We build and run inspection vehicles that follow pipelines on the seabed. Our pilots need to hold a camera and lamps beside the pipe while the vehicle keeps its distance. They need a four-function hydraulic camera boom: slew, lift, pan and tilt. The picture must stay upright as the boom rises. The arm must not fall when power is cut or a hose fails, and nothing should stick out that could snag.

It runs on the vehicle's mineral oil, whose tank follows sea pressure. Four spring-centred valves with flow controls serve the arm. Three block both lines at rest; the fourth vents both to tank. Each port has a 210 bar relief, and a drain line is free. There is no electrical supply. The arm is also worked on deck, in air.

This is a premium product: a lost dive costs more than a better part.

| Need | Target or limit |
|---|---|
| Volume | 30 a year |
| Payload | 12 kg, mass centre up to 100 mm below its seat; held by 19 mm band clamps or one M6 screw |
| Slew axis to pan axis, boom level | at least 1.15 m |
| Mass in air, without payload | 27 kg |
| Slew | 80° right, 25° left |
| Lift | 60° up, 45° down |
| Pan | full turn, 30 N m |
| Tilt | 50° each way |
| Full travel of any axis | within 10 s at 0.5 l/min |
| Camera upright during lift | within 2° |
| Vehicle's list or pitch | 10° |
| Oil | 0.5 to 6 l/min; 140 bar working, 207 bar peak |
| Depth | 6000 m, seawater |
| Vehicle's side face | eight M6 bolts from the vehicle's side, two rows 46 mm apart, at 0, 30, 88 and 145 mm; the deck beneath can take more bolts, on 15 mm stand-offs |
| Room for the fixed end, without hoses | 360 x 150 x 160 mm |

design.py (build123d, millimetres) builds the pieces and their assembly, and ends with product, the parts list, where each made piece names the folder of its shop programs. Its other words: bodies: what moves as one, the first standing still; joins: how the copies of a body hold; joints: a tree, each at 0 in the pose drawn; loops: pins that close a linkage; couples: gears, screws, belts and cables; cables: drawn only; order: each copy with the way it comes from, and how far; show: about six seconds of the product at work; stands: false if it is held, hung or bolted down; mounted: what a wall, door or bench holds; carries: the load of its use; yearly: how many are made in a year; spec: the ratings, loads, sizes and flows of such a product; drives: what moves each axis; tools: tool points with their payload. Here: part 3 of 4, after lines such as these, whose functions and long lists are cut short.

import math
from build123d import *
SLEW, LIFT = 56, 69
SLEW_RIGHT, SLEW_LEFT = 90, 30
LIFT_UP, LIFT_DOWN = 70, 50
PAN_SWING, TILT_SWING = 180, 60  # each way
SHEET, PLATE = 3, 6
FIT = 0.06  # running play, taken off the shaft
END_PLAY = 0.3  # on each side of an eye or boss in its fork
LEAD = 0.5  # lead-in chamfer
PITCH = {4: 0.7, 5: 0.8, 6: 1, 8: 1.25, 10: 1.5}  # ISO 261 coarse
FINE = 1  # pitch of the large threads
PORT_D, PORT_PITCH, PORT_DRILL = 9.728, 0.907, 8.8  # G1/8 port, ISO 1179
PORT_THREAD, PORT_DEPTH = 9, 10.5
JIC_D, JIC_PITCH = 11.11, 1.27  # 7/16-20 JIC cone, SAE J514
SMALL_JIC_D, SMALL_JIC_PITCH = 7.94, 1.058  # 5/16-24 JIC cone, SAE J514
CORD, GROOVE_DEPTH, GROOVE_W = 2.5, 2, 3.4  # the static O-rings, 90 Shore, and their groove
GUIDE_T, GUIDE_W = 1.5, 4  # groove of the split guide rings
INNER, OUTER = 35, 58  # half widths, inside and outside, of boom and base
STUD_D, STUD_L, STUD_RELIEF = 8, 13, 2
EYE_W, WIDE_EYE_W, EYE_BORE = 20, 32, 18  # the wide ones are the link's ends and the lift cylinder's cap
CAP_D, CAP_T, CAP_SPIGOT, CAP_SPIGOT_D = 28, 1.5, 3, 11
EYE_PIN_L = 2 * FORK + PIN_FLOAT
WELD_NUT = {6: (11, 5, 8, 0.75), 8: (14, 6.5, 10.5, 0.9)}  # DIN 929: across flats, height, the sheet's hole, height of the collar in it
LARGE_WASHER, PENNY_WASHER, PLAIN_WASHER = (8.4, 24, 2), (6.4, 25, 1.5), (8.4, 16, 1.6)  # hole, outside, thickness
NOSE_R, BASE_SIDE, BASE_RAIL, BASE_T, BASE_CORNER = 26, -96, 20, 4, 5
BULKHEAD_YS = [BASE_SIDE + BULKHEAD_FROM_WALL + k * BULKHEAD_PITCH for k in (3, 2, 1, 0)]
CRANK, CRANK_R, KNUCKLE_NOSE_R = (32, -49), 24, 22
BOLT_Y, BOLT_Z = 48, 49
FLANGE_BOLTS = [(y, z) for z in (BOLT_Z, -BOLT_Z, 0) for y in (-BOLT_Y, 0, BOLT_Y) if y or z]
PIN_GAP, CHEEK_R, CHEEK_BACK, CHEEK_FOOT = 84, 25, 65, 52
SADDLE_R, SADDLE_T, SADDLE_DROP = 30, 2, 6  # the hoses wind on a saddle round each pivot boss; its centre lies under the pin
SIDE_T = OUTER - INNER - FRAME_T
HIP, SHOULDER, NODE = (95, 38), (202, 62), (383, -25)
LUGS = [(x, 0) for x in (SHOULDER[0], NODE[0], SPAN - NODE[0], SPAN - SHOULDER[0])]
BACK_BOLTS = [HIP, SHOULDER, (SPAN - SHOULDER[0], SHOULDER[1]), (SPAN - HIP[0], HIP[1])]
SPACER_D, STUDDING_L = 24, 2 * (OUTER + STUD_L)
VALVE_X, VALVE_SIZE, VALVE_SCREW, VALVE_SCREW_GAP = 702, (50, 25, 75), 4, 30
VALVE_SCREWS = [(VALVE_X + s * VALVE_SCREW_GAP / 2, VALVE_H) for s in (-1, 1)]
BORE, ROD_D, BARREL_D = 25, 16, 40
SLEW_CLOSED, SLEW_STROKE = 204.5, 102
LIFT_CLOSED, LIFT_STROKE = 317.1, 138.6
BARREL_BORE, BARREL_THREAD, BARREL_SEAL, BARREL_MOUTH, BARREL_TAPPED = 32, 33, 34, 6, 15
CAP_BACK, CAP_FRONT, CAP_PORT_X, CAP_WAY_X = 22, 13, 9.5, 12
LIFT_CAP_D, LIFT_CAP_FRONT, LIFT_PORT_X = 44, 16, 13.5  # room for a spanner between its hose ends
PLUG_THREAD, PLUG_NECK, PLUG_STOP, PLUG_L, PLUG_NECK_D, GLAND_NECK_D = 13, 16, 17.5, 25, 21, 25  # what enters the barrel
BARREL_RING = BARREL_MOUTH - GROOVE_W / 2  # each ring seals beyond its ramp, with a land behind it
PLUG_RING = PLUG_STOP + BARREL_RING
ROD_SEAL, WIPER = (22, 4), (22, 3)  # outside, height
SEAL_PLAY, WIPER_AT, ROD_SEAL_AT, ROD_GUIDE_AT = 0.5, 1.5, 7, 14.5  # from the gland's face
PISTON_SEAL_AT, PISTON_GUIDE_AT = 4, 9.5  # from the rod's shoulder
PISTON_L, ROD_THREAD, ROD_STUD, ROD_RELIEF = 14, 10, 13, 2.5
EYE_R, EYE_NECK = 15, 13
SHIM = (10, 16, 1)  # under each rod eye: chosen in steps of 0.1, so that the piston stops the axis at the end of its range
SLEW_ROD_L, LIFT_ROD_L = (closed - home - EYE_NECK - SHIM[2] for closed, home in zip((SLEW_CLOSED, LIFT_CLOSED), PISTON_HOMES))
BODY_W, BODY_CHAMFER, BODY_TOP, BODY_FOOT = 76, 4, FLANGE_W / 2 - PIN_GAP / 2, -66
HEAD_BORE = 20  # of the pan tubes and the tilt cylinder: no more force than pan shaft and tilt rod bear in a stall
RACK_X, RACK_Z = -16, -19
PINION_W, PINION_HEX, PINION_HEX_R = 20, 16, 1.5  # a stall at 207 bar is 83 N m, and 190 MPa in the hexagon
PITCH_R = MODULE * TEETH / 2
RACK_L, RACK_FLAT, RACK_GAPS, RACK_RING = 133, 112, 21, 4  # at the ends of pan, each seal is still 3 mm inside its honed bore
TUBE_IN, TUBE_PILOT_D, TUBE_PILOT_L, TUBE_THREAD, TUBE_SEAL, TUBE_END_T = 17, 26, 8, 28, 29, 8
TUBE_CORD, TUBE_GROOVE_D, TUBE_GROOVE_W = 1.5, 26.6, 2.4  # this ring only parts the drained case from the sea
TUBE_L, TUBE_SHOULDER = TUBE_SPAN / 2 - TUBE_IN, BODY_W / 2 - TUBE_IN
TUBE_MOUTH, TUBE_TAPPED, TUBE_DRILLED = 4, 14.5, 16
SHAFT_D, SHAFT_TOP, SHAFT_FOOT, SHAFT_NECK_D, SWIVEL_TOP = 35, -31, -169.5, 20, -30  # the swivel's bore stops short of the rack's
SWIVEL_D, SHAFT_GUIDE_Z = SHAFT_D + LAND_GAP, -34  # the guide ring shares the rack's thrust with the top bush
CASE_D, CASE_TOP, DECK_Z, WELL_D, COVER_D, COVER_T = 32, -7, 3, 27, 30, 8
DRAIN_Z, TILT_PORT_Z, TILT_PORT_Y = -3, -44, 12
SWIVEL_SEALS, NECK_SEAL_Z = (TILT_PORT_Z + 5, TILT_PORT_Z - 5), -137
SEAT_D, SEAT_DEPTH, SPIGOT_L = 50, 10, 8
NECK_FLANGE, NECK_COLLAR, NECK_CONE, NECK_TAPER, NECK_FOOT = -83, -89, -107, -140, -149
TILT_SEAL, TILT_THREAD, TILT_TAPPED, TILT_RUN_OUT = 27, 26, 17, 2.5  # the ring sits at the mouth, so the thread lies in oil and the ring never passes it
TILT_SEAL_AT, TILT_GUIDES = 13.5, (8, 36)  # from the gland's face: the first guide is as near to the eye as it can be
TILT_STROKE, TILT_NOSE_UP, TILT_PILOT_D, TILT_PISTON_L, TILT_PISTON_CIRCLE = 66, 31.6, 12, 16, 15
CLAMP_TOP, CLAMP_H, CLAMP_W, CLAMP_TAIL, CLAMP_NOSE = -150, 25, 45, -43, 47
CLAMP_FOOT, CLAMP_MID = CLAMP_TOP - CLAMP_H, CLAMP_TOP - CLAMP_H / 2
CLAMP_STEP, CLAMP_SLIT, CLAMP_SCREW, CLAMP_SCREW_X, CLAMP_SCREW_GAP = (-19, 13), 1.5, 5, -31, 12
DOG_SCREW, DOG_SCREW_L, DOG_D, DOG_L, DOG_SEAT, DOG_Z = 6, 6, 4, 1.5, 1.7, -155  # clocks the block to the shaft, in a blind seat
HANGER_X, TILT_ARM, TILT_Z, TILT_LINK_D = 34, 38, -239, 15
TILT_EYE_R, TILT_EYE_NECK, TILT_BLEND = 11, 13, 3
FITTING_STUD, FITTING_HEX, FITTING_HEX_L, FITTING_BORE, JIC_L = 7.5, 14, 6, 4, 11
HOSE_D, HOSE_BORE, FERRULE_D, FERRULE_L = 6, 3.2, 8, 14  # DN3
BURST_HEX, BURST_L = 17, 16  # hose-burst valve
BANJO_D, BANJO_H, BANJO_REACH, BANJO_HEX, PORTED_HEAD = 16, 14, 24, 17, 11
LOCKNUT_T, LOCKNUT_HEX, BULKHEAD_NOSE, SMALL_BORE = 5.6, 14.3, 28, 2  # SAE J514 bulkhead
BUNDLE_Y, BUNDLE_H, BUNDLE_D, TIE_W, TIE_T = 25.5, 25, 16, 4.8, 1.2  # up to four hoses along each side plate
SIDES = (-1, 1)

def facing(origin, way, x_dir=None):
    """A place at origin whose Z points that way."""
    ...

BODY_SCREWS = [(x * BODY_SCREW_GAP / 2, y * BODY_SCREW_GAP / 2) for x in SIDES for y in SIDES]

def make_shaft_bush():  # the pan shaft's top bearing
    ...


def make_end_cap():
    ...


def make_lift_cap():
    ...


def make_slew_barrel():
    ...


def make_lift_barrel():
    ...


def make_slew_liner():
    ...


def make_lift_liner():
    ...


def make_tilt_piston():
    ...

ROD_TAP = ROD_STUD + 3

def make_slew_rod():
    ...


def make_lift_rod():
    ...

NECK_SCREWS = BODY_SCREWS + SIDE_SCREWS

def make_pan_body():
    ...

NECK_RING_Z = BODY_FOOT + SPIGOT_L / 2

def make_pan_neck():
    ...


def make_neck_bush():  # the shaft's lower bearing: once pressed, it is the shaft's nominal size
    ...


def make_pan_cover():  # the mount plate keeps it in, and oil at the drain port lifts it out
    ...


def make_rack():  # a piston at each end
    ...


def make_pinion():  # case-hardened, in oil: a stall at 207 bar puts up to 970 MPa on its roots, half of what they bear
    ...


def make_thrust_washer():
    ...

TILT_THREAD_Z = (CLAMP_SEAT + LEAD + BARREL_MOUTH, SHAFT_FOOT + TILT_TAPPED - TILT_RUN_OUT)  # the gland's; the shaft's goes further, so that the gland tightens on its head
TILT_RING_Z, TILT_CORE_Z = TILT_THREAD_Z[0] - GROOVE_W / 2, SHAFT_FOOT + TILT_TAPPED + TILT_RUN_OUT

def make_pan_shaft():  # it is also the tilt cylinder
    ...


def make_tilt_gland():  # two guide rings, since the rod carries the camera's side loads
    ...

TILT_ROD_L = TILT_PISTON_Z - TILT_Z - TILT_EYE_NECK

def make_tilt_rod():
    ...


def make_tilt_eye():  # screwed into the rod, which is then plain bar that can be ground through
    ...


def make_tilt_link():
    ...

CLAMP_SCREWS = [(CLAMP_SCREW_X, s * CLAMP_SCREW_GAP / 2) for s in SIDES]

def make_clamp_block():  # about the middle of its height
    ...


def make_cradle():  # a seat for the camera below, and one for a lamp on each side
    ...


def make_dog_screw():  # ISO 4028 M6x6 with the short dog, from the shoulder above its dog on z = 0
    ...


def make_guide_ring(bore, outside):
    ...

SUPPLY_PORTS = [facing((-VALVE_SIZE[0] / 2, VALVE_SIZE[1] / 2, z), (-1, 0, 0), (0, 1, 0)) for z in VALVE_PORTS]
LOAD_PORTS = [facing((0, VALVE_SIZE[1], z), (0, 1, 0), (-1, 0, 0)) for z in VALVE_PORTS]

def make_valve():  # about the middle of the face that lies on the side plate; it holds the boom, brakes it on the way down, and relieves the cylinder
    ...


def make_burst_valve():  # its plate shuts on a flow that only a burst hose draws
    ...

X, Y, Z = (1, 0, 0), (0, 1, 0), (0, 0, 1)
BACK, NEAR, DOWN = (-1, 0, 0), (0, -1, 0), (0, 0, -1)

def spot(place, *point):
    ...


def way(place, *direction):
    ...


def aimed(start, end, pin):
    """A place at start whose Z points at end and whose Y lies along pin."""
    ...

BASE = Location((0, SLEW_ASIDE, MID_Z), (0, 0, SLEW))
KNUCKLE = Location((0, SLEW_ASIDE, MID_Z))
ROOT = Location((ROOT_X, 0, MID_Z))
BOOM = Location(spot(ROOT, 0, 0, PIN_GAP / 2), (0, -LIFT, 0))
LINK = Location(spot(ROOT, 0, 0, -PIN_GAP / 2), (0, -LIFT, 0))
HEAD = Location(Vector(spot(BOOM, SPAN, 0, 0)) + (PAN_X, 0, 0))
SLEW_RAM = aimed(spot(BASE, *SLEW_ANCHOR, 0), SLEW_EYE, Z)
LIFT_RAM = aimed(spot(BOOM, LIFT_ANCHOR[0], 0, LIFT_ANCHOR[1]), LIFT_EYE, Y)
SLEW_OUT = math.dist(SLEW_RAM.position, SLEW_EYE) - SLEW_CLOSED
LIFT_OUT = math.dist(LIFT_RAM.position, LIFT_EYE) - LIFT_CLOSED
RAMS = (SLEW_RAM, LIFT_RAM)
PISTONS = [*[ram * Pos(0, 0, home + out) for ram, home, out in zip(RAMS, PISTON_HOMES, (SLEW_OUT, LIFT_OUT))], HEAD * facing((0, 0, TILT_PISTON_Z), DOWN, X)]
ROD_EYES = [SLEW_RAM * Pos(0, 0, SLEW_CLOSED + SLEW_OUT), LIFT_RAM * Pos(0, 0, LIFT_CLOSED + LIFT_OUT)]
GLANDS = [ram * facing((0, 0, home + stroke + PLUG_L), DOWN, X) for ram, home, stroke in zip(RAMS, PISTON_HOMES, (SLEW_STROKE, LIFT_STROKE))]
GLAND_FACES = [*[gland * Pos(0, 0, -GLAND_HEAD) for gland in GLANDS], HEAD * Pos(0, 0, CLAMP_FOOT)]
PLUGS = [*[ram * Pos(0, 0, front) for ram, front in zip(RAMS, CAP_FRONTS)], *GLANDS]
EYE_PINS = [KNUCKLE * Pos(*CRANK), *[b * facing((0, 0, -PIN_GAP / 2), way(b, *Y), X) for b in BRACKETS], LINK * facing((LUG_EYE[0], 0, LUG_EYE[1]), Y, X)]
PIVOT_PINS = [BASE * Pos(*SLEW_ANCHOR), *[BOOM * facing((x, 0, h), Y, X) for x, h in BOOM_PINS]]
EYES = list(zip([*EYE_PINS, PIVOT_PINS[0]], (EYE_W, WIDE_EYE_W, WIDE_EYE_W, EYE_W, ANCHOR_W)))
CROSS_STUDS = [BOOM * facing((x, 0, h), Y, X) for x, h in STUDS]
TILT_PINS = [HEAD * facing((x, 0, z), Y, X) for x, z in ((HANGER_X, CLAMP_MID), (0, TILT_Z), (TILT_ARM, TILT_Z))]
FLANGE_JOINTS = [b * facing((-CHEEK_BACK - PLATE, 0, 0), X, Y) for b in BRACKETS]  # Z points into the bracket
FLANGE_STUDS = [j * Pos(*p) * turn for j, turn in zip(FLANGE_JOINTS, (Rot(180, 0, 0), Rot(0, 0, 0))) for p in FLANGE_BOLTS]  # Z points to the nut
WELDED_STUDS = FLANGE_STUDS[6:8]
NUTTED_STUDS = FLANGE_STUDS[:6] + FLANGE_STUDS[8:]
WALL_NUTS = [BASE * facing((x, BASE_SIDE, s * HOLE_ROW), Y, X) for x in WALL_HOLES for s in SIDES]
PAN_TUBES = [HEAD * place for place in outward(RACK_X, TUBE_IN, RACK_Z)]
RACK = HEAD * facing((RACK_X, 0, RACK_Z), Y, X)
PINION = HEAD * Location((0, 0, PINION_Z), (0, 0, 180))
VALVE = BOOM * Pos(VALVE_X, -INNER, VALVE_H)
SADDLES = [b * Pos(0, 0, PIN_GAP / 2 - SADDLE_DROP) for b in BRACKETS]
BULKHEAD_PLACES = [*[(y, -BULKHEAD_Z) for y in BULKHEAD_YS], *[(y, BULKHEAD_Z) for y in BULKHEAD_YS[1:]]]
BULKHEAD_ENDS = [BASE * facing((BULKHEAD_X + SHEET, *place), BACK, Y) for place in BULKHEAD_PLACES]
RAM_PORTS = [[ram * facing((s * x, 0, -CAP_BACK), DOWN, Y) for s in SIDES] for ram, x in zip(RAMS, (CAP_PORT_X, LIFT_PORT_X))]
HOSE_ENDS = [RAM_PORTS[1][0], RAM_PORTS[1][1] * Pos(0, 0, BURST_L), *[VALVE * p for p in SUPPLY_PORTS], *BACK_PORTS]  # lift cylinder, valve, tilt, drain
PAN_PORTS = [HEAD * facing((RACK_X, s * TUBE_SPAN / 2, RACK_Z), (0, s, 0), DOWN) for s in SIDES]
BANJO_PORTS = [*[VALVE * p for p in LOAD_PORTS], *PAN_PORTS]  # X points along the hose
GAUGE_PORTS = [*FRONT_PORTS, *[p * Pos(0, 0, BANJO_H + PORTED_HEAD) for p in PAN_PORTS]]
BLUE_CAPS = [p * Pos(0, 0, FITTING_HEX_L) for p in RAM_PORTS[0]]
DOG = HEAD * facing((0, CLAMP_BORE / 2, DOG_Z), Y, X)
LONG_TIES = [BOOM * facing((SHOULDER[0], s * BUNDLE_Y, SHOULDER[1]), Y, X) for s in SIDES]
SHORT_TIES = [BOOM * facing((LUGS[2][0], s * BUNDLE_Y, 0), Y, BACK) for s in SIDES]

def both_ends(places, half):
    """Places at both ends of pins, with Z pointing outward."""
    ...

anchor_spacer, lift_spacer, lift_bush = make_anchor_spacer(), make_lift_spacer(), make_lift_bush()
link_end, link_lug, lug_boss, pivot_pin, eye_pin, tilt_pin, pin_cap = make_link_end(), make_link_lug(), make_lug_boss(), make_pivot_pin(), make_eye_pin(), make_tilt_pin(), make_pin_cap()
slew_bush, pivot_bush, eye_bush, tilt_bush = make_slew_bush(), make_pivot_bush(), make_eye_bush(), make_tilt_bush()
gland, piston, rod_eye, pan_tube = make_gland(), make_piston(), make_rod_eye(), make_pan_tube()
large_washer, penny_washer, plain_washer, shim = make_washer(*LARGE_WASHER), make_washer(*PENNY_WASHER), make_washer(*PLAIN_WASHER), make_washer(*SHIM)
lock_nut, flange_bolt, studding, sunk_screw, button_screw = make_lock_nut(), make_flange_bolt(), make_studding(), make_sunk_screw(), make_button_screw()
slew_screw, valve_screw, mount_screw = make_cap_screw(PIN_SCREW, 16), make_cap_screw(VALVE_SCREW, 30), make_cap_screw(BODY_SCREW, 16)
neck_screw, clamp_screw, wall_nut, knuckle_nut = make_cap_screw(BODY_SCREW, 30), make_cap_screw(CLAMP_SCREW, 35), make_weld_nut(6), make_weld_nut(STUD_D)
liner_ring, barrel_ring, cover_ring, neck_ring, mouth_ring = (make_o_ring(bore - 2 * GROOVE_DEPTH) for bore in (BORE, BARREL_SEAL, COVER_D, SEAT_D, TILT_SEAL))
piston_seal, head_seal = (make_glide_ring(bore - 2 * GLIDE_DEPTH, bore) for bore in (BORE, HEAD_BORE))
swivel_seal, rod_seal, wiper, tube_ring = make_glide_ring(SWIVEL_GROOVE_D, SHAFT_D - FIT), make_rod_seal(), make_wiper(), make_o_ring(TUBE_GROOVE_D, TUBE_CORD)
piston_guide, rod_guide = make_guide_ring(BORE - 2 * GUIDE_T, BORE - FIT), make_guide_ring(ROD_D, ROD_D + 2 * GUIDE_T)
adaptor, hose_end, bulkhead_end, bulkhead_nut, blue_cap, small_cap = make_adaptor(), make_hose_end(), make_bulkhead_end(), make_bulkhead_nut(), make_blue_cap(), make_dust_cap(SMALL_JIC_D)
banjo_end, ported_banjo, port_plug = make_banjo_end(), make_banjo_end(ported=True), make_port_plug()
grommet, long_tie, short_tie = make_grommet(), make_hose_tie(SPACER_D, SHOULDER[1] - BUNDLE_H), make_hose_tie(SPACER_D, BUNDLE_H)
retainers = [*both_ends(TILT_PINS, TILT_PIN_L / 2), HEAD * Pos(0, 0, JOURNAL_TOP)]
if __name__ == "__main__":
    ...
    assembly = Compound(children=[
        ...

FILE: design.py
        *[p * eye_bush for pin, width in EYES for p in both_ends([pin], width / 2)],  # Eye bush
        *[p * lift_bush for p in both_ends(PIVOT_PINS[3:], WIDE_EYE_W / 2)],  # Lift bush
        HEAD * Pos(0, 0, DECK_Z) * make_shaft_bush(),  # Shaft bush-1
        SLEW_RAM * make_end_cap(),  # End cap-1
        LIFT_RAM * make_lift_cap(),  # Lift cap-1
        *[p * gland for p in GLANDS],  # Gland
        PLUGS[0] * make_slew_barrel(),  # Slew barrel-1
        PLUGS[1] * make_lift_barrel(),  # Lift barrel-1
        PLUGS[0] * Pos(0, 0, PLUG_STOP + END_PLAY) * make_slew_liner(),  # Slew liner-1
        PLUGS[1] * Pos(0, 0, PLUG_STOP + END_PLAY) * make_lift_liner(),  # Lift liner-1
        *[p * piston for p in PISTONS[:2]],  # Piston
        PISTONS[0] * make_slew_rod(),  # Slew rod-1
        PISTONS[1] * make_lift_rod(),  # Lift rod-1
        *[p * rod_eye for p in ROD_EYES],  # Rod eye
        *[p * Pos(0, 0, -EYE_NECK - SHIM[2]) * shim for p in ROD_EYES],  # Eye shim
        HEAD * make_pan_body(),  # Pan body-1
        HEAD * make_pan_neck(),  # Pan neck-1
        HEAD * Pos(0, 0, NECK_FOOT) * make_neck_bush(),  # Neck bush-1
        HEAD * Pos(0, 0, BODY_TOP - COVER_T) * make_pan_cover(),  # Pan cover-1
        *[p * pan_tube for p in PAN_TUBES],  # Pan tube
        RACK * make_rack(),  # Rack-1
        PINION * make_pinion(),  # Pinion-1
        PINION * Pos(0, 0, PINION_W) * make_thrust_washer(),  # Thrust washer-1
        HEAD * make_pan_shaft(),  # Pan shaft-1
        HEAD * make_tilt_gland(),  # Tilt gland-1
        PISTONS[2] * make_tilt_piston(),  # Tilt piston-1
        PISTONS[2] * make_tilt_rod(),  # Tilt rod-1
        PISTONS[2] * Pos(0, 0, TILT_ROD_L + TILT_EYE_NECK) * make_tilt_eye(),  # Tilt eye-1
        aimed(TILT_PINS[0].position, TILT_PINS[2].position, Y) * make_tilt_link(),  # Tilt link-1
        HEAD * Pos(0, 0, CLAMP_MID) * make_clamp_block(),  # Clamp block-1
        HEAD * Pos(0, 0, TILT_Z) * make_cradle(),  # Cradle-1
        *[p * tilt_pin for p in TILT_PINS],  # Tilt pin
        *[p * tilt_bush for p in both_ends(TILT_PINS, CLAMP_W / 2)],  # Tilt bush
        *[p * Pos(0, 0, STUDDING_L / 2) * studding for p in CROSS_STUDS],  # Cross stud
        *[p * large_washer for p in both_ends(PIVOT_PINS + CROSS_STUDS, OUTER)],  # Large washer
        *[p * lock_nut for p in both_ends(PIVOT_PINS + CROSS_STUDS, OUTER + LARGE_WASHER[2])],  # Lock nut
        *[p * Pos(0, 0, PLATE + PLAIN_WASHER[2]) * lock_nut for p in NUTTED_STUDS],  # Lock nut
        *[p * Pos(0, 0, PLATE) * plain_washer for p in NUTTED_STUDS],  # Flange washer
        *[p * Pos(0, 0, PLATE) * knuckle_nut for p in WELDED_STUDS],  # Knuckle nut
        *[p * wall_nut for p in WALL_NUTS],  # Wall nut
        *[p * facing((0, 0, -PLATE), DOWN, X) * flange_bolt for p in FLANGE_STUDS],  # Flange bolt
        *[p * sunk_screw for p in both_ends(EYE_PINS, EYE_PIN_L / 2 + CAP_T)],  # Cap screw
        *[p * penny_washer for p in retainers + both_ends([BASE], OUTER)],  # Penny washer
        *[p * Pos(0, 0, PENNY_WASHER[2]) * button_screw for p in retainers],  # Button screw
        *[p * slew_screw for p in both_ends([BASE], OUTER + PENNY_WASHER[2])],  # Slew pin screw
        *[HEAD * Pos(*p, BODY_TOP + PLATE) * mount_screw for p in BODY_SCREWS],  # Mount screw
        *[HEAD * facing((*p, NECK_FLANGE), DOWN) * neck_screw for p in NECK_SCREWS],  # Neck screw
        *[HEAD * facing((x, CLAMP_STEP[1], CLAMP_MID + z), Y) * clamp_screw for x, z in CLAMP_SCREWS],  # Clamp screw
        DOG * make_dog_screw(),  # Dog screw-1
        VALVE * make_valve(),  # Check valve-1
        *[BOOM * facing((x, -INNER - SIDE_T, h), NEAR) * valve_screw for x, h in VALVE_SCREWS],  # Valve screw
        *[p * Pos(0, 0, -PISTON_SEAL_AT) * piston_seal for p in PISTONS[:2]],  # Piston seal
        *[p * Pos(0, 0, -PISTON_GUIDE_AT) * piston_guide for p in PISTONS[:2]],  # Piston guide
        PISTONS[2] * Pos(0, 0, -PISTON_SEAL_AT) * head_seal,  # Tilt piston seal-1
        PISTONS[2] * Pos(0, 0, -PISTON_GUIDE_AT) * make_guide_ring(HEAD_BORE - 2 * GUIDE_T, HEAD_BORE - FIT),  # Tilt piston guide-1
        *[p * Pos(0, 0, at) * rod_guide for p, guides in zip(GLAND_FACES, ([ROD_GUIDE_AT], [ROD_GUIDE_AT], TILT_GUIDES)) for at in guides],  # Rod guide
        HEAD * Pos(0, 0, SHAFT_GUIDE_Z) * make_guide_ring(SHAFT_D, SHAFT_D + 2 * GUIDE_T),  # Shaft guide-1
        *[p * Pos(0, 0, PLUG_RING) * liner_ring for p in PLUGS[:2]],  # Liner ring
        HEAD * Pos(0, 0, TILT_RING_Z) * mouth_ring,  # Tilt gland ring-1
        *[p * Pos(0, 0, BARREL_RING) * barrel_ring for p in PLUGS],  # Barrel ring
        *[p * Pos(0, 0, at) * rod_seal for p, at in zip(GLAND_FACES, (ROD_SEAL_AT, ROD_SEAL_AT, TILT_SEAL_AT))],  # Rod seal
        *[p * facing((0, 0, WIPER_AT + WIPER[1] + SEAL_PLAY), DOWN) * wiper for p in GLAND_FACES],  # Wiper
        *[p * head_seal for p in both_ends([RACK], RACK_L / 2 - RACK_RING)],  # Rack seal
        *[p * Pos(0, 0, TUBE_SHOULDER - TUBE_GROOVE_W / 2) * tube_ring for p in PAN_TUBES],  # Tube ring
        *[HEAD * Pos(0, 0, z) * swivel_seal for z in (*SWIVEL_SEALS, NECK_SEAL_Z)],  # Swivel seal
        HEAD * Pos(0, 0, BODY_TOP - COVER_T / 2) * cover_ring,  # Cover ring-1
        HEAD * Pos(0, 0, NECK_RING_Z) * neck_ring,  # Neck ring-1
        *[p * adaptor for p in RAM_PORTS[0]],  # Adaptor
        RAM_PORTS[1][1] * make_burst_valve(),  # Burst valve-1
        *[p * hose_end for p in HOSE_ENDS],  # Hose end
        *[p * bulkhead_end for p in BULKHEAD_ENDS],  # Bulkhead end
        *[p * Pos(0, 0, SHEET) * bulkhead_nut for p in BULKHEAD_ENDS],  # Bulkhead nut
        *[p * banjo_end for p in BANJO_PORTS[:2]],  # Banjo end
        *[p * ported_banjo for p in PAN_PORTS],  # Ported banjo end
        *[p * port_plug for p in GAUGE_PORTS],  # Port plug
        *[p * blue_cap for p in BLUE_CAPS],  # Blue cap
        *[p * Pos(0, 0, BULKHEAD_NOSE - JIC_L) * small_cap for p in BULKHEAD_ENDS],  # Transit cap
        *[p * grommet for p in FLANGE_JOINTS],  # Grommet
        *[p * long_tie for p in LONG_TIES],  # Long hose tie
        *[p * short_tie for p in SHORT_TIES],  # Short hose tie
    ])


# ================================================================ the product
def of(name, *numbers):
    return [f"{name}-{n}" for n in numbers]


def run(name, first, last):
    return of(name, *range(first, last + 1))


def pair(name, k):
    """The two copies at the ends of the k-th pin: the lower or near one first."""
    return of(name, 2 * k - 1, 2 * k)


def thread(male, d, pitch, start, end):
    """A thread between two points, or two heights on Z."""
    start, end = ((0, 0, p) if isinstance(p, (int, float)) else p for p in (start, end))
    return {"male": male, "d": d, "pitch": pitch, "from": start, "to": end}


def made(material, finish, *names, **more):
    return {name: {"folder": name.lower().replace(" ", "_"), "material": material, "finish": finish, **more} for name in names}


def standard(size):
    return {"bought": size, "finish": "stainless steel"}  # A4


def o_ring(bore, cord=CORD):
    return {"bought": f"ORING {bore:g}x{cord}", "material": "rubber NBR"}


def unit(name, grams, *threads, material="stainless steel 316", finish="stainless steel"):
    return {"bought": name, "material": material, "finish": finish, "grams": grams, **({"threads": threads} if threads else {})}


def seal(name, grams):
    return unit(name, grams, material="TPU", finish="black rubber")


def guide_ring(bore, grams):
    return {**unit(f"split guide ring {bore:g} x {bore + 2 * GUIDE_T:g} x {GUIDE_W}, phenolic fabric", grams, material="phenolic laminate", finish="brown plastic"), "flexible": True}


STEEL, TITANIUM, ALUMINIUM = "stainless steel 316", "titanium grade 5", "aluminium 6061-T6"
PAINT, BRIGHT, ANODISED = "black paint", "stainless steel", "black anodised"
STUD_THREAD = lambda z: thread(True, ROD_THREAD, PITCH[ROD_THREAD], z - ROD_RELIEF, z - ROD_STUD)
PLUG_MALE = lambda z: thread(True, BARREL_THREAD, FINE, z + BARREL_MOUTH, z + PLUG_THREAD)
BARREL_FEMALE = lambda stroke: [thread(False, BARREL_THREAD, FINE, end + s * BARREL_MOUTH, end + s * BARREL_TAPPED) for end, s in ((0, 1), (stroke + PISTON_L + 2 * PLUG_L, -1))]

ROD_THREADS = lambda length: [STUD_THREAD(0), thread(False, ROD_THREAD, PITCH[ROD_THREAD], length, length - ROD_TAP)]
PORT_STUD = thread(True, PORT_D, PORT_PITCH, 0, -FITTING_STUD)
PORT_IN = lambda place: thread(False, PORT_D, PORT_PITCH, tuple(place.position), spot(place, 0, 0, -PORT_THREAD))

PIECES = {
    **made(TITANIUM, PAINT, "Base plate", "Inner plate", "Base wall", "Base web", "Bulkhead", "Base post", "Base boss", "Knuckle flange", "Flange", "Knuckle plate", "Cheek", "Web", "Bracket web",
           "Pivot boss", "Mount plate", "Gusset", "Pin boss", "Link boss", "Hose saddle", "Stud sleeve"),
    **made(STEEL, BRIGHT, "Truss frame", "Link tube", "Link end", "Link rib", "Link lug", "Lug boss", "Slew pin", "Pivot pin", "Anchor pin", "Eye pin", "Tilt pin", "Pin cap", "Slew liner", "Lift liner", "Tilt link"),
    **made("HDPE", "black plastic", "Side plate"),
    **made("acetal (POM)", "black plastic", "Boom spacer", "Anchor spacer", "Lift spacer", "Neck bush", "Tilt bush"),
    **made("phosphor bronze", "bronze", "Slew bush", "Pivot bush", "Eye bush", "Lift bush", "Shaft bush", "Thrust washer"),
    **made("stainless steel 420", BRIGHT, "Rack"),
    **made("case-hardening steel 16MnCr5", "steel", "Pinion"),
    **made(ALUMINIUM, ANODISED, "Pan neck", "Pan cover", "Clamp block", "Cradle"),
    **made(STEEL, BRIGHT, "End cap", threads=[PLUG_MALE(CAP_FRONT)]),
    **made(STEEL, BRIGHT, "Lift cap", threads=[PLUG_MALE(LIFT_CAP_FRONT)]),
    **made(ALUMINIUM, ANODISED, "Gland", threads=[PLUG_MALE(0)]),
    **made(ALUMINIUM, ANODISED, "Slew barrel", threads=BARREL_FEMALE(SLEW_STROKE)),
    **made(ALUMINIUM, ANODISED, "Lift barrel", threads=BARREL_FEMALE(LIFT_STROKE)),
    **made(ALUMINIUM, ANODISED, "Piston", threads=[thread(False, ROD_THREAD, PITCH[ROD_THREAD], 0, -PISTON_L)]),
    **made(ALUMINIUM, ANODISED, "Tilt piston", threads=[thread(False, ROD_THREAD, PITCH[ROD_THREAD], 0, -TILT_PISTON_L)]),
    **made(STEEL, BRIGHT, "Slew rod", threads=ROD_THREADS(SLEW_ROD_L)),
    **made(STEEL, BRIGHT, "Lift rod", threads=ROD_THREADS(LIFT_ROD_L)),
    **made(STEEL, BRIGHT, "Tilt rod", threads=ROD_THREADS(TILT_ROD_L)),
    **made(STEEL, BRIGHT, "Tilt eye", threads=[STUD_THREAD(-TILT_EYE_NECK)]),
    **made(STEEL, BRIGHT, "Rod eye", threads=[STUD_THREAD(-EYE_NECK)]),
    **made(ALUMINIUM, ANODISED, "Pan body", threads=[thread(False, TUBE_THREAD, FINE, *[(RACK_X, s * (BODY_W / 2 - depth), RACK_Z) for depth in (TUBE_MOUTH, TUBE_TAPPED)]) for s in SIDES]),
    **made(STEEL, BRIGHT, "Pan tube", threads=[thread(True, TUBE_THREAD, FINE, TUBE_PILOT_L, TUBE_SHOULDER - TUBE_GROOVE_W)]),
    **made(STEEL, BRIGHT, "Pan shaft", threads=[thread(False, TILT_THREAD, FINE, TILT_THREAD_Z[0], SHAFT_FOOT + TILT_TAPPED)]),
    **made(ALUMINIUM, ANODISED, "Tilt gland", threads=[thread(True, TILT_THREAD, FINE, *TILT_THREAD_Z)]),
    "Cross stud": standard(f"ROD M8x{STUDDING_L}"), "Lock nut": standard("ISO7040 M8"), "Flange washer": standard("ISO7089 M8"), "Flange bolt": standard("ISO4017 M8x25"),
    "Cap screw": standard("ISO10642 M5x16"), "Button screw": standard("ISO7380 M6x12"), "Slew pin screw": standard("ISO4762 M6x16"), "Mount screw": standard("ISO4762 M6x16"),
    "Neck screw": standard("ISO4762 M6x30"), "Clamp screw": standard("ISO4762 M5x35"), "Valve screw": standard("ISO4762 M4x30"),
    "Large washer": unit("large washer ISO7093 M8, 24 x 2, stainless A4", 6.3),
    "Penny washer": unit("penny washer M6, 25 x 1.5, stainless A4", 5.5),
    "Eye shim": unit("shim ring 10 x 16 x 1, DIN 988, stainless A4", 1),
    "Dog screw": unit("set screw with short dog point ISO4028 M6x6, stainless A4", 0.9, thread(True, DOG_SCREW, PITCH[DOG_SCREW], 0, DOG_SCREW_L - DOG_L)),
    **{name: unit(f"hexagon weld nut M{d} in the sizes of DIN 929, machined from grade 5 titanium", grams, thread(False, d, PITCH[d], -WELD_NUT[d][3], WELD_NUT[d][1] - WELD_NUT[d][3]), material=TITANIUM, finish=PAINT) for name, d, grams in (("Wall nut", 6, 1.7), ("Knuckle nut", STUD_D, 3.3))},
    **{name: o_ring(bore - 2 * GROOVE_DEPTH) for name, bore in (("Liner ring", BORE), ("Barrel ring", BARREL_SEAL), ("Cover ring", COVER_D), ("Neck ring", SEAT_D), ("Tilt gland ring", TILT_SEAL))},
    "Tube ring": o_ring(TUBE_GROOVE_D, TUBE_CORD),
    "Piston seal": seal("double-acting piston seal 25 x 20 x 2.2, polyurethane glide ring on a nitrile energiser, 250 bar", 0.4),
    **dict.fromkeys(("Rack seal", "Tilt piston seal"), seal("double-acting piston seal 20 x 15 x 2.2, polyurethane glide ring on a nitrile energiser, 250 bar", 0.3)),
    "Swivel seal": seal("double-acting rotary seal 35 x 40 x 2.2, polyurethane glide ring on a nitrile energiser, 250 bar", 0.7),
    "Rod seal": seal("hydraulic rod seal 16 x 22 x 4, polyurethane u-cup, 400 bar", 0.7),
    "Wiper": unit("rod wiper seal 16 x 22 x 3 with raised lip, nitrile", 0.6, material="rubber NBR", finish="black rubber"),
    "Piston guide": guide_ring(BORE - 2 * GUIDE_T, 0.5), "Tilt piston guide": guide_ring(HEAD_BORE - 2 * GUIDE_T, 0.4), "Rod guide": guide_ring(ROD_D, 0.4), "Shaft guide": guide_ring(SHAFT_D, 0.8),
    "Check valve": unit("dual overcentre (counterbalance) valve 4:1 with free-flow checks, reliefs set to 210 bar, four G1/8 ports", 780, *[PORT_IN(p) for p in SUPPLY_PORTS + LOAD_PORTS],
                        *[thread(False, VALVE_SCREW, PITCH[VALVE_SCREW], *[(s * VALVE_SCREW_GAP / 2, y, 0) for y in (0, VALVE_SIZE[1])]) for s in SIDES]),
    "Burst valve": unit("hose-burst valve in a G1/8 male-female body with captive seal, shuts at 2 l/min, 350 bar", 28, PORT_STUD, PORT_IN(Pos(0, 0, BURST_L))),
    "Adaptor": unit("hydraulic adaptor G1/8 x 7/16 JIC with captive seal, 350 bar", 17, PORT_STUD, thread(True, JIC_D, JIC_PITCH, FITTING_HEX_L, FITTING_HEX_L + JIC_L)),
    "Hose end": unit("crimped hose end DN3, swivel stud G1/8 with captive seal, 400 bar", 16, PORT_STUD),
    "Banjo end": unit("crimped hose end DN3, banjo with its G1/8 bolt and captive seals, 250 bar", 35, PORT_STUD),
    "Ported banjo end": unit("crimped hose end DN3, banjo with captive seals, its G1/8 bolt tapped G1/8 for a gauge, 250 bar", 40, PORT_STUD, PORT_IN(Pos(0, 0, BANJO_H + PORTED_HEAD))),
    "Bulkhead end": unit("crimped hose end DN3, bulkhead 5/16 JIC, 350 bar", 21, thread(True, SMALL_JIC_D, SMALL_JIC_PITCH, 0, BULKHEAD_NOSE)),
    "Bulkhead nut": unit("bulkhead locknut 5/16-24", 5, thread(False, SMALL_JIC_D, SMALL_JIC_PITCH, 0, LOCKNUT_T)),
    "Transit cap": unit("threaded dust cap 5/16 JIC", 0.5, thread(False, SMALL_JIC_D, SMALL_JIC_PITCH, 0, JIC_L), material="HDPE", finish="black plastic"),
    "Grommet": unit("rubber edge grommet for a 54 x 50 window in 12 mm", 7, material="rubber NBR", finish="black rubber"),
    "Long hose tie": unit("stand-off cable tie with two loops and 15 mm spacer, 4.8 wide", 2, material="PA6", finish="black plastic"),
    "Short hose tie": unit("cable tie with two crossed loops, 4.8 wide", 1, material="PA6", finish="black plastic"),
    "Port plug": unit("low screw plug G1/8 with hexagon socket and captive seal, 350 bar", 8, PORT_STUD),
    "Blue cap": unit("pressure cap AN929-4, 7/16 JIC, blue anodised, 210 bar", 3, thread(False, JIC_D, JIC_PITCH, 0, JIC_L), material=ALUMINIUM, finish="#2f86dc paint"),
}


# ---------------------------------------------------------------- bodies
def boss_bushes(k):
    """The bushes of the slew (1), root (2) or tip (3) boss."""
    return pair("Slew bush", 1) if k == 1 else pair("Pivot bush", k - 1)


def eye_pin_set(k):
    return [f"Eye pin-{k}", *pair("Pin cap", k), *pair("Cap screw", k)]


def tilt_pin_set(k):
    return [f"Tilt pin-{k}", *pair("Tilt bush", k), *pair("Penny washer", k), *pair("Button screw", k)]


BRACKET_BOLTS = [run("Flange bolt", 1, 8), run("Flange bolt", 9, 16)]  # root, tip
BRACKET_WASHERS = [run("Flange washer", 1, 6), run("Flange washer", 7, 14)]
BRACKET_NUTS = [run("Lock nut", 21, 26), run("Lock nut", 27, 34)]
RAM_CAPS = [["End cap-1", *pair("Eye bush", 5)], ["Lift cap-1", *pair("Lift bush", 1)]]  # each with its bushes
BRACKET_FLANGES = [["Knuckle flange-1", "Flange-1"], ["Flange-3", "Flange-2"]]
RINGED_PISTONS = [*[[f"Piston-{k}", f"Piston seal-{k}", f"Piston guide-{k}"] for k in (1, 2)], ["Tilt piston-1", "Tilt piston seal-1", "Tilt piston guide-1"]]


def bracket_set(k):
    """The root (1) or tip (2) bracket, with the flange that is bolted to it."""
    bolts = BRACKET_BOLTS[k - 1] + BRACKET_WASHERS[k - 1] + BRACKET_NUTS[k - 1]
    return [*BRACKET_FLANGES[k - 1], *pair("Cheek", k), *pair("Bracket web", k), f"Pivot boss-{k + 1}", *boss_bushes(k + 1), f"Hose saddle-{k}", *pair("Link boss", k), *eye_pin_set(k + 1), *bolts, f"Grommet-{k}"]


def barrel_set(k, name):
    return [*RAM_CAPS[k - 1], f"{name} barrel-1", f"{name} liner-1", f"Gland-{k}", f"Rod seal-{k}", f"Rod guide-{k}", f"Wiper-{k}", f"Liner ring-{k}", *of("Barrel ring", k, k + 2)]


def rod_set(k, name):
    return [f"{name} rod-1", *RINGED_PISTONS[k - 1]]


HOSE_TIE_COPIES = [*pair("Long hose tie", 1), *pair("Short hose tie", 1)]
TILT_GLAND_RINGS = ["Rod seal-3", "Wiper-3", *pair("Rod guide", 2), "Tilt gland ring-1"]
# Pins float, and turn where it is easiest, which is in their bushes; each is listed with its fork
BODIES = {
    "base": ["Base wall-1"],
    "slew barrel": [*barrel_set(1, "Slew"), *pair("Adaptor", 1), *pair("Blue cap", 1)],
    "slew rod": [*rod_set(1, "Slew"), "Rod eye-1", "Eye shim-1", *pair("Eye bush", 1)],
    "knuckle": [*pair("Knuckle plate", 1), *pair("Web", 1), *pair("Knuckle nut", 1), "Pivot boss-1", *boss_bushes(1), *pair("Pin boss", 1), *eye_pin_set(1), *bracket_set(1)],
    "boom": [*pair("Truss frame", 1), *pair("Side plate", 1), *run("Stud sleeve", 1, 6), *run("Boom spacer", 1, 6), *run("Cross stud", 1, 6), *run("Pivot pin", 1, 3), *pair("Lift spacer", 1),
             *run("Large washer", 3, 20), *run("Lock nut", 3, 20), "Check valve-1", *pair("Valve screw", 1), *pair("Hose end", 2), *pair("Banjo end", 1), *HOSE_TIE_COPIES],
    "link": ["Link tube-1", *pair("Link end", 1), "Link rib-1", *pair("Link lug", 1), *pair("Lug boss", 1), *run("Eye bush", 3, 6), *eye_pin_set(4)],
    "lift barrel": [*barrel_set(2, "Lift"), "Burst valve-1", *pair("Hose end", 1)],
    "lift rod": [*rod_set(2, "Lift"), "Rod eye-2", "Eye shim-2", *pair("Eye bush", 4)],
    "head": [*bracket_set(2), "Mount plate-1", *pair("Gusset", 1), *run("Mount screw", 1, 4), "Pan body-1", "Shaft bush-1", "Pan cover-1", "Cover ring-1", "Pan neck-1", "Neck ring-1", "Neck bush-1", *run("Neck screw", 1, 8),
             *run("Swivel seal", 1, 3), "Shaft guide-1", *pair("Pan tube", 1), *pair("Tube ring", 1), *run("Hose end", 5, 7), *pair("Ported banjo end", 1),
             *run("Port plug", 1, 5)],
    "rack": ["Rack-1", *pair("Rack seal", 1)],
    "pan shaft": ["Pan shaft-1", "Pinion-1", "Thrust washer-1", "Penny washer-7", "Button screw-7", "Tilt gland-1", *TILT_GLAND_RINGS, "Clamp block-1", *pair("Clamp screw", 1), "Dog screw-1", *tilt_pin_set(1)],
    "tilt rod": [*rod_set(3, "Tilt"), "Tilt eye-1"],
    "tilt link": ["Tilt link-1"],
    "cradle": ["Cradle-1", *tilt_pin_set(2), *tilt_pin_set(3)],
}


# ---------------------------------------------------------------- joins: the welds are TIG fillets
def each(first, others, how):
    return [[first, other, how] for other in others]


def matched(firsts, others, how):
    return [[first, other, how] for first, other in zip(firsts, others)]


def box_welds(flange, plates, webs, k):
    """Knuckle and brackets are alike: two plates on a flange, with webs and a pivot boss between them."""
    return [*each(flange, plates, "weld"), *[[plate, other, "weld"] for plate in plates for other in (*webs, f"Pivot boss-{k}")], *each(f"Pivot boss-{k}", boss_bushes(k), "press")]


JOINS = [
    *[[plate, other, "weld"] for plate in pair("Base plate", 1) + pair("Inner plate", 1) for other in (*run("Base post", 1, 4), "Base wall-1")],
    *each("Base web-1", pair("Base plate", 1) + pair("Inner plate", 1), "weld"), *matched(run("Base boss", 1, 4), 2 * pair("Inner plate", 1), "weld"),
    *[join for k in (1, 2) for join in each(f"Bulkhead-{k}", [f"Inner plate-{k}", "Base wall-1", "Base web-1"], "weld")],
    *box_welds("Knuckle flange-1", pair("Knuckle plate", 1), pair("Web", 1), 1),
    *[join for k in (1, 2) for join in box_welds(f"Flange-{k}", pair("Cheek", k), [*pair("Bracket web", k), f"Hose saddle-{k}"], k + 1)],
    *each("Base wall-1", run("Wall nut", 1, 8), "weld"), *each("Knuckle flange-1", pair("Knuckle nut", 1), "weld"),
    *matched(pair("Pin boss", 1) + pair("Lug boss", 1), pair("Knuckle plate", 1) + pair("Link lug", 1), "weld"), *matched(run("Link boss", 1, 4), of("Cheek", 1, 2, 4, 3), "weld"),
    *each("Mount plate-1", ["Flange-3", *pair("Gusset", 1)], "weld"), *each("Flange-3", pair("Gusset", 1), "weld"),
    *each("Link tube-1", [*pair("Link end", 1), "Link rib-1", *pair("Link lug", 1)], "weld"),
    *[join for k, eye in enumerate(("Rod eye-1", "Link end-1", "Link end-2", "Rod eye-2"), 1) for join in each(eye, pair("Eye bush", k), "press")],
    *[join for cap, *bushes in RAM_CAPS for join in each(cap, bushes, "press")],
    ["Pan body-1", "Shaft bush-1", "press"], ["Pan neck-1", "Neck bush-1", "press"],
    *each("Clamp block-1", pair("Tilt bush", 1), "press"), *each("Cradle-1", run("Tilt bush", 3, 6), "press"),
    ["Clamp block-1", "Pan shaft-1", "clamp"],
    *each("Boom spacer-2", pair("Long hose tie", 1), "tie"), *each("Boom spacer-5", pair("Short hose tie", 1), "tie"),
    # Anaerobic sealant locks these threads, and stops oil passing along a piston's.
    # Screws, glands, end caps and pan tubes go in with medium threadlocker, which also parts steel from aluminium; these are listed by their threads alone
    *matched([*pair("Piston", 1), "Tilt piston-1"], ["Slew rod-1", "Lift rod-1", "Tilt rod-1"], "glue"), *matched([*pair("Rod eye", 1), "Tilt eye-1"], ["Slew rod-1", "Lift rod-1", "Tilt rod-1"], "glue"),
]


# ---------------------------------------------------------------- joints
def hinge(name, on, moves, at, axis, low, high):
    return {"name": name, "type": "hinge", "on": on, "moves": moves, "at": tuple(at.position), "axis": axis, "range": [low, high]}


def slide(name, on, moves, at, low, high):
    return {"name": name, "type": "slide", "on": on, "moves": moves, "at": tuple(at.position), "axis": way(at, *Z), "range": [low, high]}


LOWER, RAISE = -LIFT_DOWN - LIFT, LIFT_UP - LIFT
RACK_TRAVEL = math.radians(PAN_SWING) * PITCH_R
JOINTS = [
    hinge("slew", "base", "knuckle", KNUCKLE, Z, SLEW - SLEW_RIGHT, SLEW + SLEW_LEFT),
    hinge("slew anchor", "base", "slew barrel", SLEW_RAM, Z, -2, 7),
    slide("slew stroke", "slew barrel", "slew rod", PISTONS[0], -SLEW_OUT, SLEW_STROKE - SLEW_OUT),
    hinge("lift", "knuckle", "boom", BOOM, NEAR, LOWER, RAISE),
    hinge("link root", "knuckle", "link", LINK, NEAR, LOWER, RAISE),
    hinge("levelling", "boom", "head", PIVOT_PINS[2], NEAR, -RAISE, -LOWER),
    hinge("lift anchor", "boom", "lift barrel", LIFT_RAM, NEAR, -1, 10),
    slide("lift stroke", "lift barrel", "lift rod", PISTONS[1], -LIFT_OUT, LIFT_STROKE - LIFT_OUT),
    hinge("pan", "head", "pan shaft", HEAD, Z, -PAN_SWING, PAN_SWING),
    slide("pan stroke", "head", "rack", RACK, -RACK_TRAVEL, RACK_TRAVEL),
    slide("tilt stroke", "pan shaft", "tilt rod", PISTONS[2], TILT_NOSE_UP - TILT_STROKE, TILT_NOSE_UP),
    hinge("tilt", "tilt rod", "cradle", TILT_PINS[1], NEAR, -TILT_SWING, TILT_SWING),
    hinge("tilt hanger", "pan shaft", "tilt link", TILT_PINS[0], NEAR, -15, 0),
]

# ---------------------------------------------------------------- hoses
# Supply: mineral oil from the vehicle's valve pack, 0.5 to 6 l/min, 140 bar in use and 207 bar at most. The arm has no electrics.
# Each axis has a spring-centred 4/3 valve there, with meter-in flow controls; at 0.6 l/min of VG22 at 4 C the DN3 hoses lose 4 bar a metre.
# Cutting the pack's power stops all four. Slew, pan and tilt are then held by closed centres, with 210 bar port reliefs in the pack.
# The lift's centre is open to tank: the overcentre valve holds the boom, meters its oil out on the way down, and relieves it when it warms or is struck.
# If the hose between that valve and the cylinder lets go, the burst valve in the cap's port shuts at three times the flow of rated speed, and holds the boom after about 40 mm.
#   slew left, right   the two capped adaptors on the slew cylinder's end cap
#   lift down, up      bulkhead 1, 2 - overcentre valve - lift cylinder's end cap
#   tilt up, down      bulkhead 3, 6 - back of the pan body - swivel galleries - pan shaft
#   pan right, left    bulkhead 4, 5 - banjos on the near and far pan tubes
#   case drain         bulkhead 7 - back of the pan body
HOSE_BEND = SADDLE_R + HOSE_D / 2  # on the centre line; the hose allows 30
HOSE_GAP, LANE_GAP = HOSE_D + 0.5, HOSE_D + 1
FERRULE_TIP = FITTING_HEX_L + FERRULE_L
SLEW_LANE_R, SLEW_LANE_Z = 18, 24.5  # between slew boss and crank, over and under the cylinder
HOSE_RUN = BUNDLE_H - HOSE_GAP / 2  # the lower layer's height above the pivot line
WAVE_X, WAVE_PEAKS = (224, 504), [(276, -52), (364, 73), (452, -52)]  # the corners of a wave between the side plates, which gives 110 mm to slew and lift
WAVE_Y, WAVE_LAYER = 27.5, 11.5  # the bundle's middle beside the lift barrel; the rise of its upper layer
PAN_LANE = 20  # the pan's hoses come over the tip saddle beside the tilt's
PAN_SWEEP = [(-42, PAN_LANE, -54), (-42, 43, -84)]  # their corners behind the pan body
LIFT_LOOP = 32  # the bow that gives slack to the hoses between valve and cylinder: upward in the rod side's, sideways in the cap side's


def corner(body, place, *point):
    return body, Vector(spot(place, *point))


def hose(*corners):
    """Straight from one corner to the next, and bent round each at HOSE_BEND."""
    legs = [(b - a).normalized() for (_, a), (_, b) in zip(corners, corners[1:])]
    points = [(*corners[0], legs[0])]
    for (body, at), (next_body, _), arrive, leave in zip(corners[1:], corners[2:], legs, legs[1:]):
        half = math.radians(arrive.get_angle(leave)) / 2
        reach, middle = HOSE_BEND * math.tan(half), at + (leave - arrive).normalized() * HOSE_BEND * (1 / math.cos(half) - 1)
        crown = [(body, middle, (arrive + leave).normalized())] if half > math.pi / 8 and body == next_body else []
        points += [(body, at - arrive * reach, arrive), *crown, (body, at + leave * reach, leave)]
    points.append((*corners[-1], legs[-1]))
    kept = [points[0], *[a for a, b in zip(points[1:], points[2:]) if min((a[1] - other[1]).length for other in (b, points[0])) > 1], points[-1]]
    return {"d": HOSE_D, "finish": "black rubber", "through": [[body, tuple(at), tuple(heading)] for body, at, heading in kept]}


def on_saddle(body, k, y, other, way):
    """The corner between the flange's side (way 0) or the top of the root (0) or tip (1) saddle and the straight that runs on to another corner."""
    local = (SADDLES[k].inverse() * Pos(other[1])).position
    start, toward = (math.pi, -1) if way == 0 else (math.pi / 2, way)
    bearing, swing = math.atan2(local.Z, local.X), math.acos(HOSE_BEND / math.hypot(local.X, local.Z))
    half = math.remainder(bearing - toward * swing - start, math.tau) / 2
    r = (HOSE_BEND + FIT) / math.cos(half)
    return corner(body, SADDLES[k], r * math.cos(start + half), y, r * math.sin(start + half))


def abreast(middle, side, column):
    """The y of the inner (0) or outer (1) hose of a bundle."""
    return side * (middle + HOSE_GAP * (column - 0.5))


def out_to_boom(k, lane, column, layer):
    """From the k-th bulkhead end between slew pin and crank, in a flat ribbon over the root saddle, and in a bundle through the wave."""
    (y, z), step = BULKHEAD_PLACES[k], k % len(BULKHEAD_YS) * HOSE_GAP
    side, ribbon, up = math.copysign(1, z), lane * LANE_GAP, layer * HOSE_GAP
    tied, wide = (abreast(middle, side, column) for middle in (BUNDLE_Y, WAVE_Y))
    gap = Vector(CRANK).normalized() * (SLEW_LANE_R + step)
    spread = corner("boom", BOOM, 115, ribbon + side * 8, 14.5 + up)
    return [corner("base", BULKHEAD_ENDS[k], 0, 0, -FERRULE_TIP), corner("base", BASE, -130, y, z), corner("base", BASE, -80, -12 - step, side * SLEW_LANE_Z),
            corner("knuckle", KNUCKLE, gap.X, gap.Y, side * SLEW_LANE_Z), corner("knuckle", ROOT, -CHEEK_BACK - 3 * PLATE, ribbon, 0), corner("knuckle", ROOT, -HOSE_BEND - FIT, ribbon, 0),
            on_saddle("knuckle", 0, ribbon, spread, 0), spread, corner("boom", BOOM, SHOULDER[0] - 14, tied, HOSE_RUN + up),
            corner("boom", BOOM, WAVE_X[0] + up / 2, tied, HOSE_RUN + up), *[corner("boom", BOOM, x, wide, h + layer * WAVE_LAYER) for x, h in WAVE_PEAKS], corner("boom", BOOM, WAVE_X[1] - up / 2, tied, HOSE_RUN + up)]


def on_to_head(side, column, layer, y, *last):
    """Past the valve, or under it on the near side, and over the tip saddle, where it unwinds as much as it winds at the root."""
    tied, high = abreast(BUNDLE_Y, side, column), HOSE_RUN + layer * HOSE_GAP
    past = [(VALVE_X + 33, high)] if side > 0 else [(LUGS[2][0] + 14, high), (VALVE_X - 33, 0), (VALVE_X + 33, 0)]
    run_in = corner("boom", BOOM, BACK_BOLTS[3][0], y, 21)
    return [*[corner("boom", BOOM, x, tied, h) for x, h in past], corner("boom", BOOM, LUGS[3][0] - 15, y, high - 3), run_in,
            on_saddle("boom", 1, -y, run_in, -1), on_saddle("head", 1, -y, last[0], 1), *last]


def into(body, k, straight):
    """The last corner, so far in front of a hose end, and the end."""
    return [corner(body, HOSE_ENDS[k], 0, 0, FERRULE_TIP + straight), corner(body, HOSE_ENDS[k], 0, 0, FERRULE_TIP)]


def into_banjo(body, k, straight):
    return [corner(body, BANJO_PORTS[k], BANJO_REACH + more, 0, BANJO_H / 2) for more in (straight, 0)]


def to_pan_tube(k, side):
    """Slantwise through the flanges, and in one sweep sideways behind the pan body and up into the banjo."""
    return [*[corner("head", HEAD, x, side * y, z) for x, y, z in PAN_SWEEP], *into_banjo("head", k, 31)]


def lift_loop(k, bow):
    cap, valve = into("lift barrel", k, 12)[::-1], into_banjo("boom", k, 12)
    return hose(*cap, ("boom", (cap[1][1] + valve[0][1]) / 2 + Vector(bow) * LIFT_LOOP), *valve)


HOSES = [
    hose(*out_to_boom(0, 0, 0, 1), corner("boom", BOOM, LUGS[2][0] + 14, abreast(BUNDLE_Y, -1, 0), HOSE_RUN + HOSE_GAP), *into("boom", 2, 6)),
    hose(*out_to_boom(1, -1, 1, 1), corner("boom", BOOM, 550, abreast(BUNDLE_Y, -1, 1), HOSE_RUN + HOSE_GAP), *into("boom", 3, 20)),
    hose(*out_to_boom(2, -2, 0, 0), *on_to_head(-1, 0, 0, -TILT_PORT_Y, *into("head", 4, HOSE_BEND + 2))),
    hose(*out_to_boom(3, -3, 1, 0), *on_to_head(-1, 1, 0, -PAN_LANE, *to_pan_tube(2, -1))),
    hose(*out_to_boom(4, 3, 1, 0), *on_to_head(1, 1, 0, PAN_LANE, *to_pan_tube(3, 1))),
    hose(*out_to_boom(5, 2, 0, 0), *on_to_head(1, 0, 0, TILT_PORT_Y, *into("head", 5, HOSE_BEND + 2))),
    hose(*out_to_boom(6, 1, 0, 1), *on_to_head(1, 0, 1, 0, *into("head", 6, 24))),
    lift_loop(0, way(BOOM, *Z)), lift_loop(1, Y),
]


# ---------------------------------------------------------------- order of assembly
def put(copies, come=None, travel=40):
    copies = [copies] if isinstance(copies, str) else copies
    return {"put": copies, **({"from": come, "travel": travel} if come else {})}


def led(copies, place, *moves):
    """Copies that come in by several moves, given in the axes of place from where they sit outward."""
    return {"put": copies, "path": [tuple(Vector(spot(place, *move)) - place.position) for move in moves]}


def group(name, *steps):
    return {"group": name, "steps": steps}


def from_both_ends(copies, axis, travel):
    return [put(copy, tuple(s * Vector(axis)), travel) for copy, s in zip(copies, SIDES)]


def seated(*rings):
    """Seals and grommets are stretched or folded into their seats."""
    return {"put": rings, "in_place": "opened"}


def pin_eye(k, axis):
    return [put(f"Eye pin-{k}", axis, 70), *from_both_ends(pair("Pin cap", k), axis, 10), *from_both_ends(pair("Cap screw", k), axis, 20)]


def pin_tilt(k):
    return [put(f"Tilt pin-{k}", NEAR, 50), *from_both_ends(pair("Penny washer", k), Y, 10), *from_both_ends(pair("Button screw", k), Y, 15)]


def box_steps(flange, plates, k, axis, back):
    """The knuckle (1) has its webs between the plates; the brackets (2, 3) have a saddle there, and their webs on the cheeks' edges."""
    lower, upper = pair("Pin boss", 1) if k == 1 else pair("Link boss", k - 1)
    between, outside = (pair("Web", 1), []) if k == 1 else (f"Hose saddle-{k - 1}", from_both_ends(pair("Bracket web", k - 1), Z, 20))
    return [group(f"lower plate {k}", put(plates[0]), put(lower, axis)), group(f"upper plate {k}", put(plates[1]), put(upper, tuple(-Vector(axis)))),
            group(f"box {k}", put(f"@lower plate {k}"), put(f"Pivot boss-{k}", axis), put(between, axis), put(f"@upper plate {k}", axis), put(flange, back), *outside, *from_both_ends(boss_bushes(k), axis, 35))]


def piston_steps(k, name, come, travel):
    """The gland goes onto its rod from the piston's end, so that its seals never pass the flats."""
    piston, *rings = RINGED_PISTONS[k - 1]
    return group(f"{name} rod", put(f"{name} rod-1"), put(f"@{name} gland", come, travel), put(piston, come, 20), seated(*rings))


def ram_steps(k, name):
    out, (cap, *bushes) = way(RAMS[k - 1], *Z), RAM_CAPS[k - 1]
    back, pin = tuple(-Vector(out)), way(RAMS[k - 1], *Y)
    fittings = [put(pair("Adaptor", 1), back, 10), put(pair("Blue cap", 1), back, 15)] if k == 1 else [put("Burst valve-1", back, 10), put(pair("Hose end", 1), back, 10)]
    return [group(f"{name} gland", put(f"Gland-{k}"), seated(f"Rod seal-{k}", f"Rod guide-{k}", f"Wiper-{k}", f"Barrel ring-{k + 2}")), piston_steps(k, name, back, 150),
            group(f"{name} eye", put(f"Rod eye-{k}"), *from_both_ends(pair("Eye bush", 3 * k - 2), pin, 15)),
            group(f"{name} cylinder", put(cap), *from_both_ends(bushes, pin, 20), seated(f"Liner ring-{k}", f"Barrel ring-{k}"), put(f"{name} liner-1", out, 20), put(f"{name} barrel-1", out, 200),
                  put(f"@{name} rod", out, 200), put(f"Eye shim-{k}", out, 10), put(f"@{name} eye", out, 20), *fittings)]


def through_base(name, along):
    """The bulkheads' fittings come in along the middle of the empty base."""
    return [led([f"{name}-{k}"], BASE, (along, 0, 0), (0, 0, -z), (0, BASE_SIDE / 2 - y, 0), (-200, 0, 0)) for k, (y, z) in enumerate(BULKHEAD_PLACES, 1)]


def apart(copies):
    """Of what sits on a flange's bolts: the top and bottom middle ones, which lie between the cheeks, and the others."""
    middle = [copy for copy, (y, _) in zip(copies, FLANGE_BOLTS) if not y]
    return middle, [copy for copy in copies if copy not in middle]


(MIDDLE_BOLTS, SIDE_BOLTS), (MIDDLE_WASHERS, SIDE_WASHERS), (MIDDLE_NUTS, SIDE_NUTS) = apart(BRACKET_BOLTS[0]), apart(BRACKET_WASHERS[1]), apart(BRACKET_NUTS[1])
BOOM_UP, BOOM_BACK = way(BOOM, *Z), way(BOOM, *BACK)
ORDER = [
    group("upper inner plate", put("Inner plate-2"), put("Bulkhead-2", DOWN)),
    put("Inner plate-1"), put(run("Base post", 1, 4), Z), put("Bulkhead-1", Z, 100), put("@upper inner plate", Z, 50), put(of("Base boss", 1, 3), DOWN), put(of("Base boss", 2, 4), Z),
    group("wall", put("Base wall-1"), put(run("Wall nut", 1, 8), way(BASE, *Y), 10)), put("@wall", way(BASE, *NEAR)), *from_both_ends(pair("Base plate", 1), Z, 40), put("Base web-1", way(BASE, *Y)),
    *through_base("Bulkhead end", BULKHEAD_NOSE + LEAD), *through_base("Bulkhead nut", SHEET - BULKHEAD_NOSE - LEAD), *through_base("Transit cap", -JIC_L - LEAD),
    group("knuckle flange", put("Knuckle flange-1"), put(pair("Knuckle nut", 1), BACK, 10)), *box_steps("@knuckle flange", pair("Knuckle plate", 1), 1, Z, X), *ram_steps(1, "Slew"),
    group("slew drive", put("@box 1"), put("@Slew cylinder", way(SLEW_RAM, *DOWN), 60), *pin_eye(1, Z)),
    put("@slew drive", way(SLEW_RAM, *Z), 360), put(pair("Anchor spacer", 1), way(SLEW_RAM, *X), 70),
    put(["Slew pin-1", "Anchor pin-1"], Z, 140), *from_both_ends(of("Penny washer", 8, 9), Z, 10), *from_both_ends(pair("Slew pin screw", 1), Z, 20),
    *from_both_ends(pair("Large washer", 1), Z, 15), *from_both_ends(pair("Lock nut", 1), Z, 15),
    *box_steps("Flange-1", pair("Cheek", 1), 2, Y, BACK), *box_steps("Flange-2", of("Cheek", 4, 3), 3, Y, X), *ram_steps(2, "Lift"),
    group("link", put("Link tube-1"), *from_both_ends(pair("Link end", 1), way(LINK, *X), 20), put("Link rib-1", way(LINK, *DOWN)), put(pair("Link lug", 1), BOOM_UP), *from_both_ends(pair("Lug boss", 1), Y, 20),
          put(of("Eye bush", 3, 5), NEAR, 15), put(of("Eye bush", 4, 6), Y, 15)),
    group("root bracket", put("@box 2"), put(SIDE_BOLTS[:4], X), *[led([bolt], ROOT, (27, 0, 0), (0, 0, s * BOLT_Z), (80, 0, 0)) for bolt, s in zip(MIDDLE_BOLTS, SIDES)]),
    group("linkage", put("@link"), put("@Lift cylinder", BOOM_UP, 60), *pin_eye(4, Y), put("@root bracket", BACK, 110), *pin_eye(2, Y), put("@box 3", X, 110), *pin_eye(3, Y)),
    group("near side", put("Side plate-1"), put("Check valve-1", Y), put(pair("Valve screw", 1), NEAR), put(pair("Hose end", 2), BOOM_BACK, 10), put(pair("Banjo end", 1), Y, 10)),
    group("arm", put("Truss frame-2"), put("Side plate-2", NEAR), put(run("Pivot pin", 1, 3) + run("Stud sleeve", 1, 6), NEAR), put(run("Cross stud", 1, 6), NEAR, 150),
          put(run("Large washer", 4, 20)[::2], Y, 15), put(run("Lock nut", 4, 20)[::2], Y, 15),
          put([*run("Boom spacer", 1, 6), "Lift spacer-2"], NEAR, 110), put("@linkage", NEAR, 140), put("Lift spacer-1", NEAR, 60), put("@near side", NEAR, 90), put("Truss frame-1", NEAR, 20),
          put(run("Large washer", 3, 19)[::2], NEAR, 15), put(run("Lock nut", 3, 19)[::2], NEAR, 15)),
    put("@arm", X, 60), put(BRACKET_WASHERS[0], BACK, 14), put(BRACKET_NUTS[0], BACK, 14), put(SIDE_BOLTS[4:], X, 27),
    group("Tilt gland", put("Tilt gland-1"), seated(*TILT_GLAND_RINGS)), piston_steps(3, "Tilt", Z, 100),
    group("pan shaft", put("Pan shaft-1"), put("Pinion-1", Z), put("Thrust washer-1", Z, 20)),
    *[group(f"pan tube {k}", put(f"Pan tube-{k}"), seated(f"Tube ring-{k}")) for k in (1, 2)],
    group("neck", put("Pan neck-1"), put("Neck bush-1", DOWN, 15), seated("Swivel seal-3", "Neck ring-1")),
    group("cover", put("Pan cover-1"), seated("Cover ring-1")),
    group("clamp", put("Clamp block-1"), *from_both_ends(pair("Tilt bush", 1), Y, 20)),
    group("cradle", put("Cradle-1"), put(of("Tilt bush", 3, 5), NEAR, 20), put(of("Tilt bush", 4, 6), Y, 20)),
    group("mount", put("Flange-3"), put("Mount plate-1", Z), *from_both_ends(pair("Gusset", 1), Y, 20)),
    # The rack goes in bare and gets its seals where it stands out of the body, so that they pass nothing but the tubes' lead-ins.
    group("head", put("Pan body-1"), put("Shaft bush-1", Z, 30), seated(*pair("Swivel seal", 1), "Shaft guide-1"), put("Rack-1", NEAR, 110), seated(*pair("Rack seal", 1)),
          put("@pan shaft", DOWN, 75), put("Penny washer-7", Z, 20), put("Button screw-7", Z, 30), *from_both_ends(["@pan tube 1", "@pan tube 2"], Y, 60), put("@cover", Z, 15),
          put("@neck", DOWN, 130), put(run("Neck screw", 1, 8), DOWN, 35), put("@clamp", DOWN), put("Dog screw-1", Y, 15),
          put("@Tilt rod", DOWN, 110), put(pair("Clamp screw", 1), Y), put("Tilt eye-1", DOWN, 20),
          put("Tilt link-1", X), *pin_tilt(1), put("@cradle", DOWN), *pin_tilt(2), *pin_tilt(3),
          put(run("Hose end", 5, 7), BACK, 10), *from_both_ends(pair("Ported banjo end", 1), Y, 10),
          put(run("Port plug", 1, 3), X, 10), *from_both_ends(of("Port plug", 4, 5), Y, 10)),
